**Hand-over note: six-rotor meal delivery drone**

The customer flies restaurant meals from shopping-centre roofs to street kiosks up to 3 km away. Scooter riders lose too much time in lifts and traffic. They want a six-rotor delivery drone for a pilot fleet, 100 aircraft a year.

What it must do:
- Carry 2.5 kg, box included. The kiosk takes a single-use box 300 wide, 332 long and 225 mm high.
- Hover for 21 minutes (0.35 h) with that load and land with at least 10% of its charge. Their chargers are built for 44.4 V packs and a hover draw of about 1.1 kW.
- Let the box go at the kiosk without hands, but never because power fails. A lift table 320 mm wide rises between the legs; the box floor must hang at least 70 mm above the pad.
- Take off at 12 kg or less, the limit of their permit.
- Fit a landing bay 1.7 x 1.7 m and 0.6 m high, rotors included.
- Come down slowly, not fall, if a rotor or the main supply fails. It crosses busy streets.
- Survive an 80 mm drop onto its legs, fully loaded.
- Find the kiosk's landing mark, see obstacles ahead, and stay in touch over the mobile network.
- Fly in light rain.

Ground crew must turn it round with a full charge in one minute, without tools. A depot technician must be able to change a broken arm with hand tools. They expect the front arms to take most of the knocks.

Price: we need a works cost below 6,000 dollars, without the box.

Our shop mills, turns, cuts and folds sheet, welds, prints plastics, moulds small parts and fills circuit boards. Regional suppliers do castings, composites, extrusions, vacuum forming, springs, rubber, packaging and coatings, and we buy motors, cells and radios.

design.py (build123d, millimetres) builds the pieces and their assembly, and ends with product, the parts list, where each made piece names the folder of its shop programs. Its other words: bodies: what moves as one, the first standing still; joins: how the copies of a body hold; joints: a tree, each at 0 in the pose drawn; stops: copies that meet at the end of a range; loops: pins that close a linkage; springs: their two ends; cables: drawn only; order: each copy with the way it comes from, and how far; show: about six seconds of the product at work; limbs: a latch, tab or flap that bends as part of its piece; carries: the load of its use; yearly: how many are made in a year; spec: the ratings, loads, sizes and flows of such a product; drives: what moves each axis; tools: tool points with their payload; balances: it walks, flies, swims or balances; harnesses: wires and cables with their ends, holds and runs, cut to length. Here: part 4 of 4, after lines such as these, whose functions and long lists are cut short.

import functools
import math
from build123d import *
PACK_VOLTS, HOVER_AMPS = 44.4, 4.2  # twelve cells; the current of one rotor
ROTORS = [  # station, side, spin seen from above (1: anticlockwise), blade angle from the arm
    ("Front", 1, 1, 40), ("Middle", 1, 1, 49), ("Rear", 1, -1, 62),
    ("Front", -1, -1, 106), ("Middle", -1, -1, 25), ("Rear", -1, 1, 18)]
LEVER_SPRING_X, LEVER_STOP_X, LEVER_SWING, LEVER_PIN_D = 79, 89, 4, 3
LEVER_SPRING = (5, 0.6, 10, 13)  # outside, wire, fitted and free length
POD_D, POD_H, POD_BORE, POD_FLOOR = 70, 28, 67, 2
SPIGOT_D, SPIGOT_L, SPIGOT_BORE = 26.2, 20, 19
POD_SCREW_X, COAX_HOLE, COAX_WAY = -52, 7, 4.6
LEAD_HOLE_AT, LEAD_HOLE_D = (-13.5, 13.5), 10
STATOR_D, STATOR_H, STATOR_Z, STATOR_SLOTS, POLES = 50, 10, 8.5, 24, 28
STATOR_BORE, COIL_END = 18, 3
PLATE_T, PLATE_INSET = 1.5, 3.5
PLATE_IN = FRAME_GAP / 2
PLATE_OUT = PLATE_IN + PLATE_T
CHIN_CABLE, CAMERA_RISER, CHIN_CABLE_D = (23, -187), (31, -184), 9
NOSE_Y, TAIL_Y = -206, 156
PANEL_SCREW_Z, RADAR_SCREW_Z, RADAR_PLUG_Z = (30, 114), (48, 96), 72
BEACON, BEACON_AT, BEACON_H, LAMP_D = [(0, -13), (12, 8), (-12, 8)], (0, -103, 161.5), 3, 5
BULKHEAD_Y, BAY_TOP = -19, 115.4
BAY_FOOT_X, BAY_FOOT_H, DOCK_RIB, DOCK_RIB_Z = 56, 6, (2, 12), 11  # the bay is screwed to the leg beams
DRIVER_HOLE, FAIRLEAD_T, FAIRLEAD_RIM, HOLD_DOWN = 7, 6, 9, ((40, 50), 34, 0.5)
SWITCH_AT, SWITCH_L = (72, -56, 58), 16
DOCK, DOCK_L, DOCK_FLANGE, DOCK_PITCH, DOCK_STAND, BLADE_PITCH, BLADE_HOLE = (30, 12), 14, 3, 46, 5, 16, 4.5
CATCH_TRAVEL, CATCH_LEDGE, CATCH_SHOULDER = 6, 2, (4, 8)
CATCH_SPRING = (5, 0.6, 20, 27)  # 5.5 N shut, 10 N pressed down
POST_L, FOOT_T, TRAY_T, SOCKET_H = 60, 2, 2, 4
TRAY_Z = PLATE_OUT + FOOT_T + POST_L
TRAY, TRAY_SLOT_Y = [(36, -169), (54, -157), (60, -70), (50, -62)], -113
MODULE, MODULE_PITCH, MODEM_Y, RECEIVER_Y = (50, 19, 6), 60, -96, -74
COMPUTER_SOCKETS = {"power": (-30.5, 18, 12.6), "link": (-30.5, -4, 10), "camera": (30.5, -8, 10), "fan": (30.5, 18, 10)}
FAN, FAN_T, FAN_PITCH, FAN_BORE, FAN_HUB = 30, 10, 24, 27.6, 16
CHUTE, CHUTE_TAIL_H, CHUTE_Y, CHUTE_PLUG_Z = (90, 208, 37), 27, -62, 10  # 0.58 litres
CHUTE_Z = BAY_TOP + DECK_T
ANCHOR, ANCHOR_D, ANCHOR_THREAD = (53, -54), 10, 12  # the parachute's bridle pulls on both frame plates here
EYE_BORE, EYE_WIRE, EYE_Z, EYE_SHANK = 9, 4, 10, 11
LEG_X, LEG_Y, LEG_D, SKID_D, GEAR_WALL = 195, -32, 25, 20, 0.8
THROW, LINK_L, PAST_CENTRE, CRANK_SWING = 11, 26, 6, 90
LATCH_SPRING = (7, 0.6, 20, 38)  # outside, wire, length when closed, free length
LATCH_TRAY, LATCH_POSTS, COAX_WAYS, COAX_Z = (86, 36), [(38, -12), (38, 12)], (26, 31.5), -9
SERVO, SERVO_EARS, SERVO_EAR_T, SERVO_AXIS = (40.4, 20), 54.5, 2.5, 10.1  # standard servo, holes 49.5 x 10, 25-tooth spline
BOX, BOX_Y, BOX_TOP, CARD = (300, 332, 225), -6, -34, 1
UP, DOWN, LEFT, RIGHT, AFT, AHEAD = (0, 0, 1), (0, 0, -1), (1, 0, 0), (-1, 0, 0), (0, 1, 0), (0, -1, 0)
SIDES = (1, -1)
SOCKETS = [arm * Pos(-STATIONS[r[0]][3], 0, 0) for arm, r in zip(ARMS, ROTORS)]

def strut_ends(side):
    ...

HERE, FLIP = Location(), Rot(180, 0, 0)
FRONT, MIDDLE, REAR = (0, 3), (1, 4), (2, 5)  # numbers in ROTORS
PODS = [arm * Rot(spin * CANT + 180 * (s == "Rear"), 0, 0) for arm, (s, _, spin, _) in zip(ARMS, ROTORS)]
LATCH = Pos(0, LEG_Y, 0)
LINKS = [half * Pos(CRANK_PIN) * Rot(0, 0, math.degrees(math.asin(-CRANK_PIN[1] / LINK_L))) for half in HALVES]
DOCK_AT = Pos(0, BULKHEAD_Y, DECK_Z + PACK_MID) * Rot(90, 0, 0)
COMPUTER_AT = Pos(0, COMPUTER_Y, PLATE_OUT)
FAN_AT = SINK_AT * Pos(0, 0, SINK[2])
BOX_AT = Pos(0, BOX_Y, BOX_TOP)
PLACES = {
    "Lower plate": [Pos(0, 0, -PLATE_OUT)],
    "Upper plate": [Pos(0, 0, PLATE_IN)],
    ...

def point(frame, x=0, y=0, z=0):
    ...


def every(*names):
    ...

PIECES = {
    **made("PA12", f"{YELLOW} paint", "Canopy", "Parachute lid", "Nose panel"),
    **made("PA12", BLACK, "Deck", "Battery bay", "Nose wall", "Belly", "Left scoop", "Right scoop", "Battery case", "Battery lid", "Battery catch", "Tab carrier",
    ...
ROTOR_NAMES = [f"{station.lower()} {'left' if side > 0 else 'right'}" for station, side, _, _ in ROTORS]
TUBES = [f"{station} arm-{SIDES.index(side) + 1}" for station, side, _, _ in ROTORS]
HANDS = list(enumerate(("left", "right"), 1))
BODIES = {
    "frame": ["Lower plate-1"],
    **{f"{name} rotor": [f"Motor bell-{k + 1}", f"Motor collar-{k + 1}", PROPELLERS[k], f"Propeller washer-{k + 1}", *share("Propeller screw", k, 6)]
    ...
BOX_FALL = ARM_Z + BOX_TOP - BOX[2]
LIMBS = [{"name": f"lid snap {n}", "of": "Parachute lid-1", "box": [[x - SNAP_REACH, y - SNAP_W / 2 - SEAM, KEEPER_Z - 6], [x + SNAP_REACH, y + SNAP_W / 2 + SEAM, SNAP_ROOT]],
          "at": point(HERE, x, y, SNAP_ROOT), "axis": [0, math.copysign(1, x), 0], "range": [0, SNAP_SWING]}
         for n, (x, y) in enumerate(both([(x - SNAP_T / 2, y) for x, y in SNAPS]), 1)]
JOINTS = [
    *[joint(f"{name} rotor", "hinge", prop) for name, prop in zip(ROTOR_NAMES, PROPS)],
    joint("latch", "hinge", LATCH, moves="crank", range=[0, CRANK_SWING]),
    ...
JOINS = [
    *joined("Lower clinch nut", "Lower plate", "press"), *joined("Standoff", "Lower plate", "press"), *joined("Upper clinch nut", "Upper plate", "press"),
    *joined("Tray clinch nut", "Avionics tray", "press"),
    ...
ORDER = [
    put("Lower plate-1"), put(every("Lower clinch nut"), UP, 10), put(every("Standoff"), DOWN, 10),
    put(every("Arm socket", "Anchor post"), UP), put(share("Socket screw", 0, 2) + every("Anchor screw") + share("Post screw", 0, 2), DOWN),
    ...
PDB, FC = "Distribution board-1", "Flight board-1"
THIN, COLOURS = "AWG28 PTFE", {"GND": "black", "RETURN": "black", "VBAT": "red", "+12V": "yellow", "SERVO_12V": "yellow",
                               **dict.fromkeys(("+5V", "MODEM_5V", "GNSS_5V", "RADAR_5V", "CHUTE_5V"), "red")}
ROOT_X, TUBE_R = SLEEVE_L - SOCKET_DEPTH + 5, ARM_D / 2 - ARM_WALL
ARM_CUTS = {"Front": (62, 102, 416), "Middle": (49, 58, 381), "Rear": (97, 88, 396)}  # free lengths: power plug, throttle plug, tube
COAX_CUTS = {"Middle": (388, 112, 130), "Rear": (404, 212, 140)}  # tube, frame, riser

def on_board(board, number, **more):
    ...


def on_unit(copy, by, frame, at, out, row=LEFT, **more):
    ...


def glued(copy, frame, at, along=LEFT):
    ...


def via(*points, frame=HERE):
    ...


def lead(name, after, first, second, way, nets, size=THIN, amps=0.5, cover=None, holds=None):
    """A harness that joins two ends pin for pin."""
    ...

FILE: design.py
def motor_leads(k):
    pod, n = PODS[k], k + 1
    coil_end = (*LEAD_HOLE_AT, COIL_END - STATOR_Z - POD_H / 2)
    return lead(f"Motor leads {ROTOR_NAMES[k]}", f"Controller screw-{2 * n}", on_unit(f"Motor stator-{n}", "lead", pod, coil_end, UP, AHEAD, pitch=2.5),
                on_board(f"Motor controller-{n}", 3), [60, *via((*LEAD_HOLE_AT, -4), (0, 7, 5), frame=pod)], "UVW", "AWG18 silicone", 7)


def arm_harness(k):
    n, fitted = k + 1, f"@{ROTOR_NAMES[k]} arm"
    plug = {"after": fitted, "keyed": "each reaches only the socket of its own arm"}
    power, throttle, tube = ARM_CUTS[ROTORS[k][0]]
    return {"name": f"Arm {ROTOR_NAMES[k]}", "after": f"Controller screw-{2 * n}",
            "ends": {"power": on_board(PDB, n, **plug), "throttle": on_board(PDB, n + len(ROTORS), **plug),
                     "pads": on_board(f"Motor controller-{n}", 1), "input": on_board(f"Motor controller-{n}", 2)},
            "holds": {"root": glued(TUBES[k], SOCKETS[k], (ROOT_X, 0, 3.4 - TUBE_R)),
                      "neck": glued(f"Pod-{n}", PODS[k], (POD_SCREW_X, 0, 3.4 - SPIGOT_BORE / 2))},
            "runs": [["power", power, "root"], {"via": ["throttle", throttle, "root"], "cover": "twisted"}, {"via": ["root", tube, "neck"], "cover": "braid"},
                     ["neck", 43, "pads"], {"via": ["neck", 32, "input"], "cover": "twisted"}],
            "wires": [[f"ARM{n}>VBAT", "power.2", "pads.1", "AWG16 silicone red", 7], ["GND>RETURN", "power.1", "pads.2", "AWG16 silicone black", 7],
                      [f"THROTTLE{n}>THROTTLE", "throttle.1", "input.1", f"{THIN} white", 0.01], ["GND>RETURN", "throttle.2", "input.2", f"{THIN} black", 0.01]]}


def aerial_lead(k):
    station, side = ROTORS[k][:2]
    hand, rear = SIDES.index(side) + 1, station == "Rear"
    aerial, module = ("Cellular aerial", "Modem") if rear else ("Satellite aerial", "Satellite receiver")
    x, half = side * COAX_WAYS[rear], LATCH_TRAY[1] / 2
    riser = [(side * 36, -66, 0), (side * 40, -84, 40), (side * 45, MODEM_Y, TRAY_Z)] if rear else [(x, -60, 2), (x, -56, 40), (x, -52, TRAY_Z)]
    tube, frame, rise = COAX_CUTS[station]
    fitted = {"after": f"@{ROTOR_NAMES[k]} arm"}
    run = ["a", tube, *via((POD_SCREW_X, 0, SPIGOT_BORE / 2), (POD_SCREW_X - 12, 0, 3), frame=PODS[k]), "root",
           frame, *via(*[(side * 36, 20, 8)] * rear, (x, LEG_Y + half + 2, COAX_Z)), "tray", rise, *via(*riser), "b"]
    socket = on_unit(f"{module}-1", "U.FL", PLACES[module][0], (side * (MODULE[0] / 2 - 2), 0, MODULE[2]), UP, AFT if rear else LEFT,
                     exit=(side, 0, 0) if rear else AFT, after="Module screw-1", keyed="coloured sleeves")
    return {"name": f"Aerial {ROTOR_NAMES[k]}", "after": f"@fin {hand}" if rear else f"{aerial}-{hand}",
            "ends": {"a": on_unit(f"{aerial}-{hand}", "lead", PLACES[aerial][hand - 1], (0, 0, 0), DOWN), "b": socket},
            "holds": {"root": glued(TUBES[k], SOCKETS[k], (ROOT_X, side * (TUBE_R - 0.8), 0)),
                      "tray": glued("Latch tray-1", LATCH, (x, 1 - half, COAX_Z - 1.4), AFT) | fitted | {"by": "tape"}},
            "runs": [run], "cables": [{"kind": "coax", "d": 1.13, "from": "a", "to": "b"}]}


def on_computer(socket, by, **more):
    return on_unit("Computer-1", by, COMPUTER_AT, COMPUTER_SOCKETS[socket], UP, AFT, **more)


def on_module(name, by):
    return on_unit(f"{name}-1", by, PLACES[name][0], (0, 0, MODULE[2] + SOCKET_H), UP)


def on_flight_board(number):
    return on_board(FC, number, keyed="labelled, and cut to reach its own socket")


STRUT_TOP, STRUT_FOOT = strut_ends(1)
WIRED = "Flight board screw-1"
HARNESSES = [
    *[harness(k) for k in range(len(ROTORS)) for harness in (motor_leads, arm_harness)],
    *[aerial_lead(k) for k in MIDDLE + REAR],
    lead("Servo lead", "Body screw-1", on_unit("Servo case-1", "lead", LATCH, (SERVO_AXIS, 0, 43), LEFT, AFT), on_board(PDB, 17),
         [95, *via((20, -45, 40), (18, -72, 24), (4, -86, 14))], ["SERVO", "SERVO_12V", "GND"], "AWG24 silicone", 1),
    lead("Battery lead", "Body screw-1", on_unit("Battery dock-1", "solder", DOCK_AT, (0, 0, DOCK_L), UP, pitch=BLADE_PITCH), on_board(PDB, 13),
         [64], ["GND", "VBAT"], "AWG10 silicone", len(ROTORS) * HOVER_AMPS),
    lead("Computer supply", "Fan screw-1", on_board(PDB, 16), on_computer("power", "JST PH 2"), [85, *via((-16, -106, 25), (-28, -122, 46))], ["+12V", "GND"], "AWG24 silicone", 1.1),
    lead("Fan lead", "Fan screw-1", on_unit("Fan frame-1", "lead", FAN_AT, (FAN / 2, 6, 2), LEFT, AFT), on_computer("fan", "JST GH 2"), [27], ["+5V", "GND"], amps=0.12),
    lead("Cameras", "Chin screw-1", on_board("Camera board-1", 1), on_computer("camera", "JST GH 6", fitted_in_place=True, after="Fan screw-1"),
         [155, *via(STRUT_FOOT - Vector(0, 0, 6), STRUT_FOOT, STRUT_TOP, (*CHIN_CABLE, -PLATE_IN)), "riser", 55, *via((CAMERA_RISER[0], -170, 42))],
         ["+5V", "USB_N", "USB_P", "GND", "RANGE_TX", "RANGE_RX"], cover="twisted",
         holds={"riser": glued("Upper plate-1", Pos(*CAMERA_RISER, PLATE_IN), (0, CHIN_CABLE_D / 2 - 1.4, PLATE_T / 2), UP)}),
    lead("Signals", WIRED, on_board(PDB, 14), on_flight_board(2), [135, *via((-4, TRAY_SLOT_Y, TRAY_Z), (-5, TRAY_SLOT_Y, 108))],
         [*[f"THROTTLE{k + 1}" for k in range(len(ROTORS))], "GND", "SERVO", "CLOSED", "OPEN", "SCL", "SDA", "VSENSE"], amps=0.1),
    lead("Flight board supply", WIRED, on_board(PDB, 15), on_flight_board(1), [135, *via((10, TRAY_SLOT_Y, TRAY_Z), (10, TRAY_SLOT_Y, 109))], ["+5V", "GND"], "AWG22 silicone", 1.4),
    lead("Computer link", WIRED, on_flight_board(6), on_computer("link", "JST GH 3"), [110, *via((-41, -146, 106), (-45, -130, TRAY_Z), (-38, -146, 52))], ["VISION_TX", "VISION_RX", "GND"]),
    lead("Modem link", WIRED, on_flight_board(3), on_module("Modem", "JST GH 4"), [55, *via((16, -104, 110))], ["MODEM_5V", "MODEM_TX", "MODEM_RX", "GND"]),
    lead("Receiver link", WIRED, on_flight_board(4), on_module("Satellite receiver", "JST GH 5"), [70, *via((-14, -98, 110))], ["GNSS_5V", "GNSS_TX", "GNSS_RX", "PPS", "GND"], amps=0.2),
    lead("Radar link", "Body screw-1", on_flight_board(5) | {"after": WIRED}, on_unit("Radar-1", "JST GH 4", HERE, (0, NOSE_Y + SOCKET_H, RADAR_PLUG_Z), AFT),
         [70, *via((0, -174, 107), (0, -184, 80))], ["RADAR_5V", "RADAR_TX", "RADAR_RX", "GND"], amps=0.4),
    lead("Battery link", WIRED, on_flight_board(7), on_unit("Battery dock-1", "solder", DOCK_AT, (0, 0, DOCK_L), UP, AHEAD, pitch=2.5),
         [135, *via((-30, -122, 110), (-18, -62, 104), (-1, -44, 80))], ["SCL", "SDA", "GND"], amps=0.06),
    lead("Switch lead", WIRED, on_flight_board(9), on_unit("Safety switch-1", "lead", PLACES["Safety switch"][0], (0, 0, -SWITCH_L), DOWN),
         [135, *via((41, -140, 106), (48, -118, TRAY_Z), (47, -90, 62), (44, -66, SWITCH_AT[2]))], ["SAFE", "GND"], amps=0.06, cover="twisted"),
    lead("Parachute lead", "Parachute screw-1", on_flight_board(8), on_unit("Parachute-1", "JST GH 4", PLACES["Parachute"][0], (0, CHUTE_Y - 2, CHUTE_PLUG_Z), AHEAD),
         [95, *via((30, -126, 116), (8, -92, 127))], ["CHUTE_5V", "EJECT", "GND", "BACKUP"], amps=0.1),
    lead("Beacon lead", "Parachute screw-1", on_flight_board(10), on_unit("Beacon lamp-1", "lead", Pos(BEACON_AT), (0, 0, -6), DOWN),
         [140, *via((-30, -146, 118), (0, -150, 126), (14, -126, 132))], ["BEACON", "FLASH"], cover="twisted"),
]


def spin(degrees):
    return {f"{name} rotor": r[2] * degrees for name, r in zip(ROTOR_NAMES, ROTORS)} | {"fan": degrees}


product = {
    "name": "Six-rotor delivery drone",
    "yearly": 100,
    "pieces": PIECES,
    "bodies": BODIES,
    "joins": JOINS,
    "joints": JOINTS,
    "limbs": LIMBS,
    "loops": [{"between": [f"{hand} link", f"{hand} hook"], "at": point(LINKS[n - 1], LINK_L), "axis": UP} for n, hand in HANDS],
    "stops": [
        {"joint": "latch", "at": 0, "between": ["Stop pin-1", "Latch tray-1"]},
        {"joint": "battery", "at": 0, "between": ["Battery case-1", "Battery bay-1"]},
        {"joint": "parachute lid", "at": 0, "between": ["Parachute lid-1", "Battery bay-1"]},
        *[{"joint": f"{hand} catch", "at": 0, "between": [f"Battery catch-{n}", f"Catch screw-{n}"]} for n, hand in HANDS],
        *[{"joint": f"{hand} catch", "at": CATCH_TRAVEL, "between": [f"Battery catch-{n}", "Deck-1"]} for n, hand in HANDS],
        *[{"joint": f"{hand} arm lock", "at": 0, "between": [f"Lock lever-{n}", f"Arm socket-{FRONT[n - 1] + 1}"]} for n, hand in HANDS],
        *[{"joint": f"{hand} arm lock", "at": LEVER_SWING, "between": [f"Lock lever-{n}", f"Arm collar-{n}"]} for n, hand in HANDS]],
    "springs": [
        *[{"copy": f"Catch spring-{n}", "from": ["frame", point(at)], "to": [f"{hand} catch", point(at, z=CATCH_SPRING[2])]} for (n, hand), at in zip(HANDS, PLACES["Catch spring"])],
        *[{"copy": f"Latch spring-{n}", "from": [f"{hand} hook", point(at)], "to": ["frame", point(at, z=LATCH_SPRING[2])]} for (n, hand), at in zip(HANDS, PLACES["Latch spring"])],
        *[{"copy": f"Lever spring-{n}", "from": ["frame", point(at)], "to": [f"{hand} arm lock", point(at, z=LEVER_SPRING[2])]} for (n, hand), at in zip(HANDS, PLACES["Lever spring"])]],
    "drives": [
        *[{"joint": f"{name} rotor", "by": [f"Motor stator-{k + 1}", f"Motor bell-{k + 1}"], "rated": 0.45, "peak": 0.9, "speed": 27000} for k, name in enumerate(ROTOR_NAMES)],
        {"joint": "latch", "by": ["Servo case-1", "Servo output-1"], "rated": 0.5, "peak": 1.5, "speed": 280},  # at 12 V
        {"joint": "fan", "by": ["Fan frame-1", "Fan rotor-1"], "rated": 0.0003, "peak": 0.0006, "speed": 51000}],
    "tools": [{"on": "Box wrap-1", "at": point(BOX_AT, z=-BOX[2] / 2), "payload_kg": 2.5}],
    "balances": True,  # it flies
    "carries": [{"on": every("Hook"), "newtons": 75}],  # the full box at 3 g, with the servo off
    "cables": [{"d": 3, "finish": "black nylon cord", "through": [
        ["frame", point(HERE, side * ANCHOR[0], ANCHOR[1], PLATE_OUT + EYE_Z + EYE_BORE / 2 + EYE_WIRE), UP],
        ["frame", point(HERE, side * BAY_FOOT_X, LEG_Y, BAY_TOP - FAIRLEAD_T / 2), UP],
        ["frame", point(HERE, side * CHUTE[0] / 2, LEG_Y, CHUTE_Z + CHUTE[2] / 2), (-side, 0, 0)]]} for side in SIDES],
    "harnesses": HARNESSES,
    "order": ORDER,
    "show": [
        {"move": spin(1080), "seconds": 2, "steady": True},
        {"move": {"latch": CRANK_SWING}, "seconds": 0.8},
        {"move": {"box": BOX_FALL}, "seconds": 0.7},  # the kiosk's lift lowers it
        {"move": {"latch": 0}, "seconds": 0.6},
        {"move": spin(2520), "seconds": 2.2, "steady": True}],
    "spec": {"grams": 7350, "volts": 44.4, "watts": 1100, "run_hours": 0.35},
}
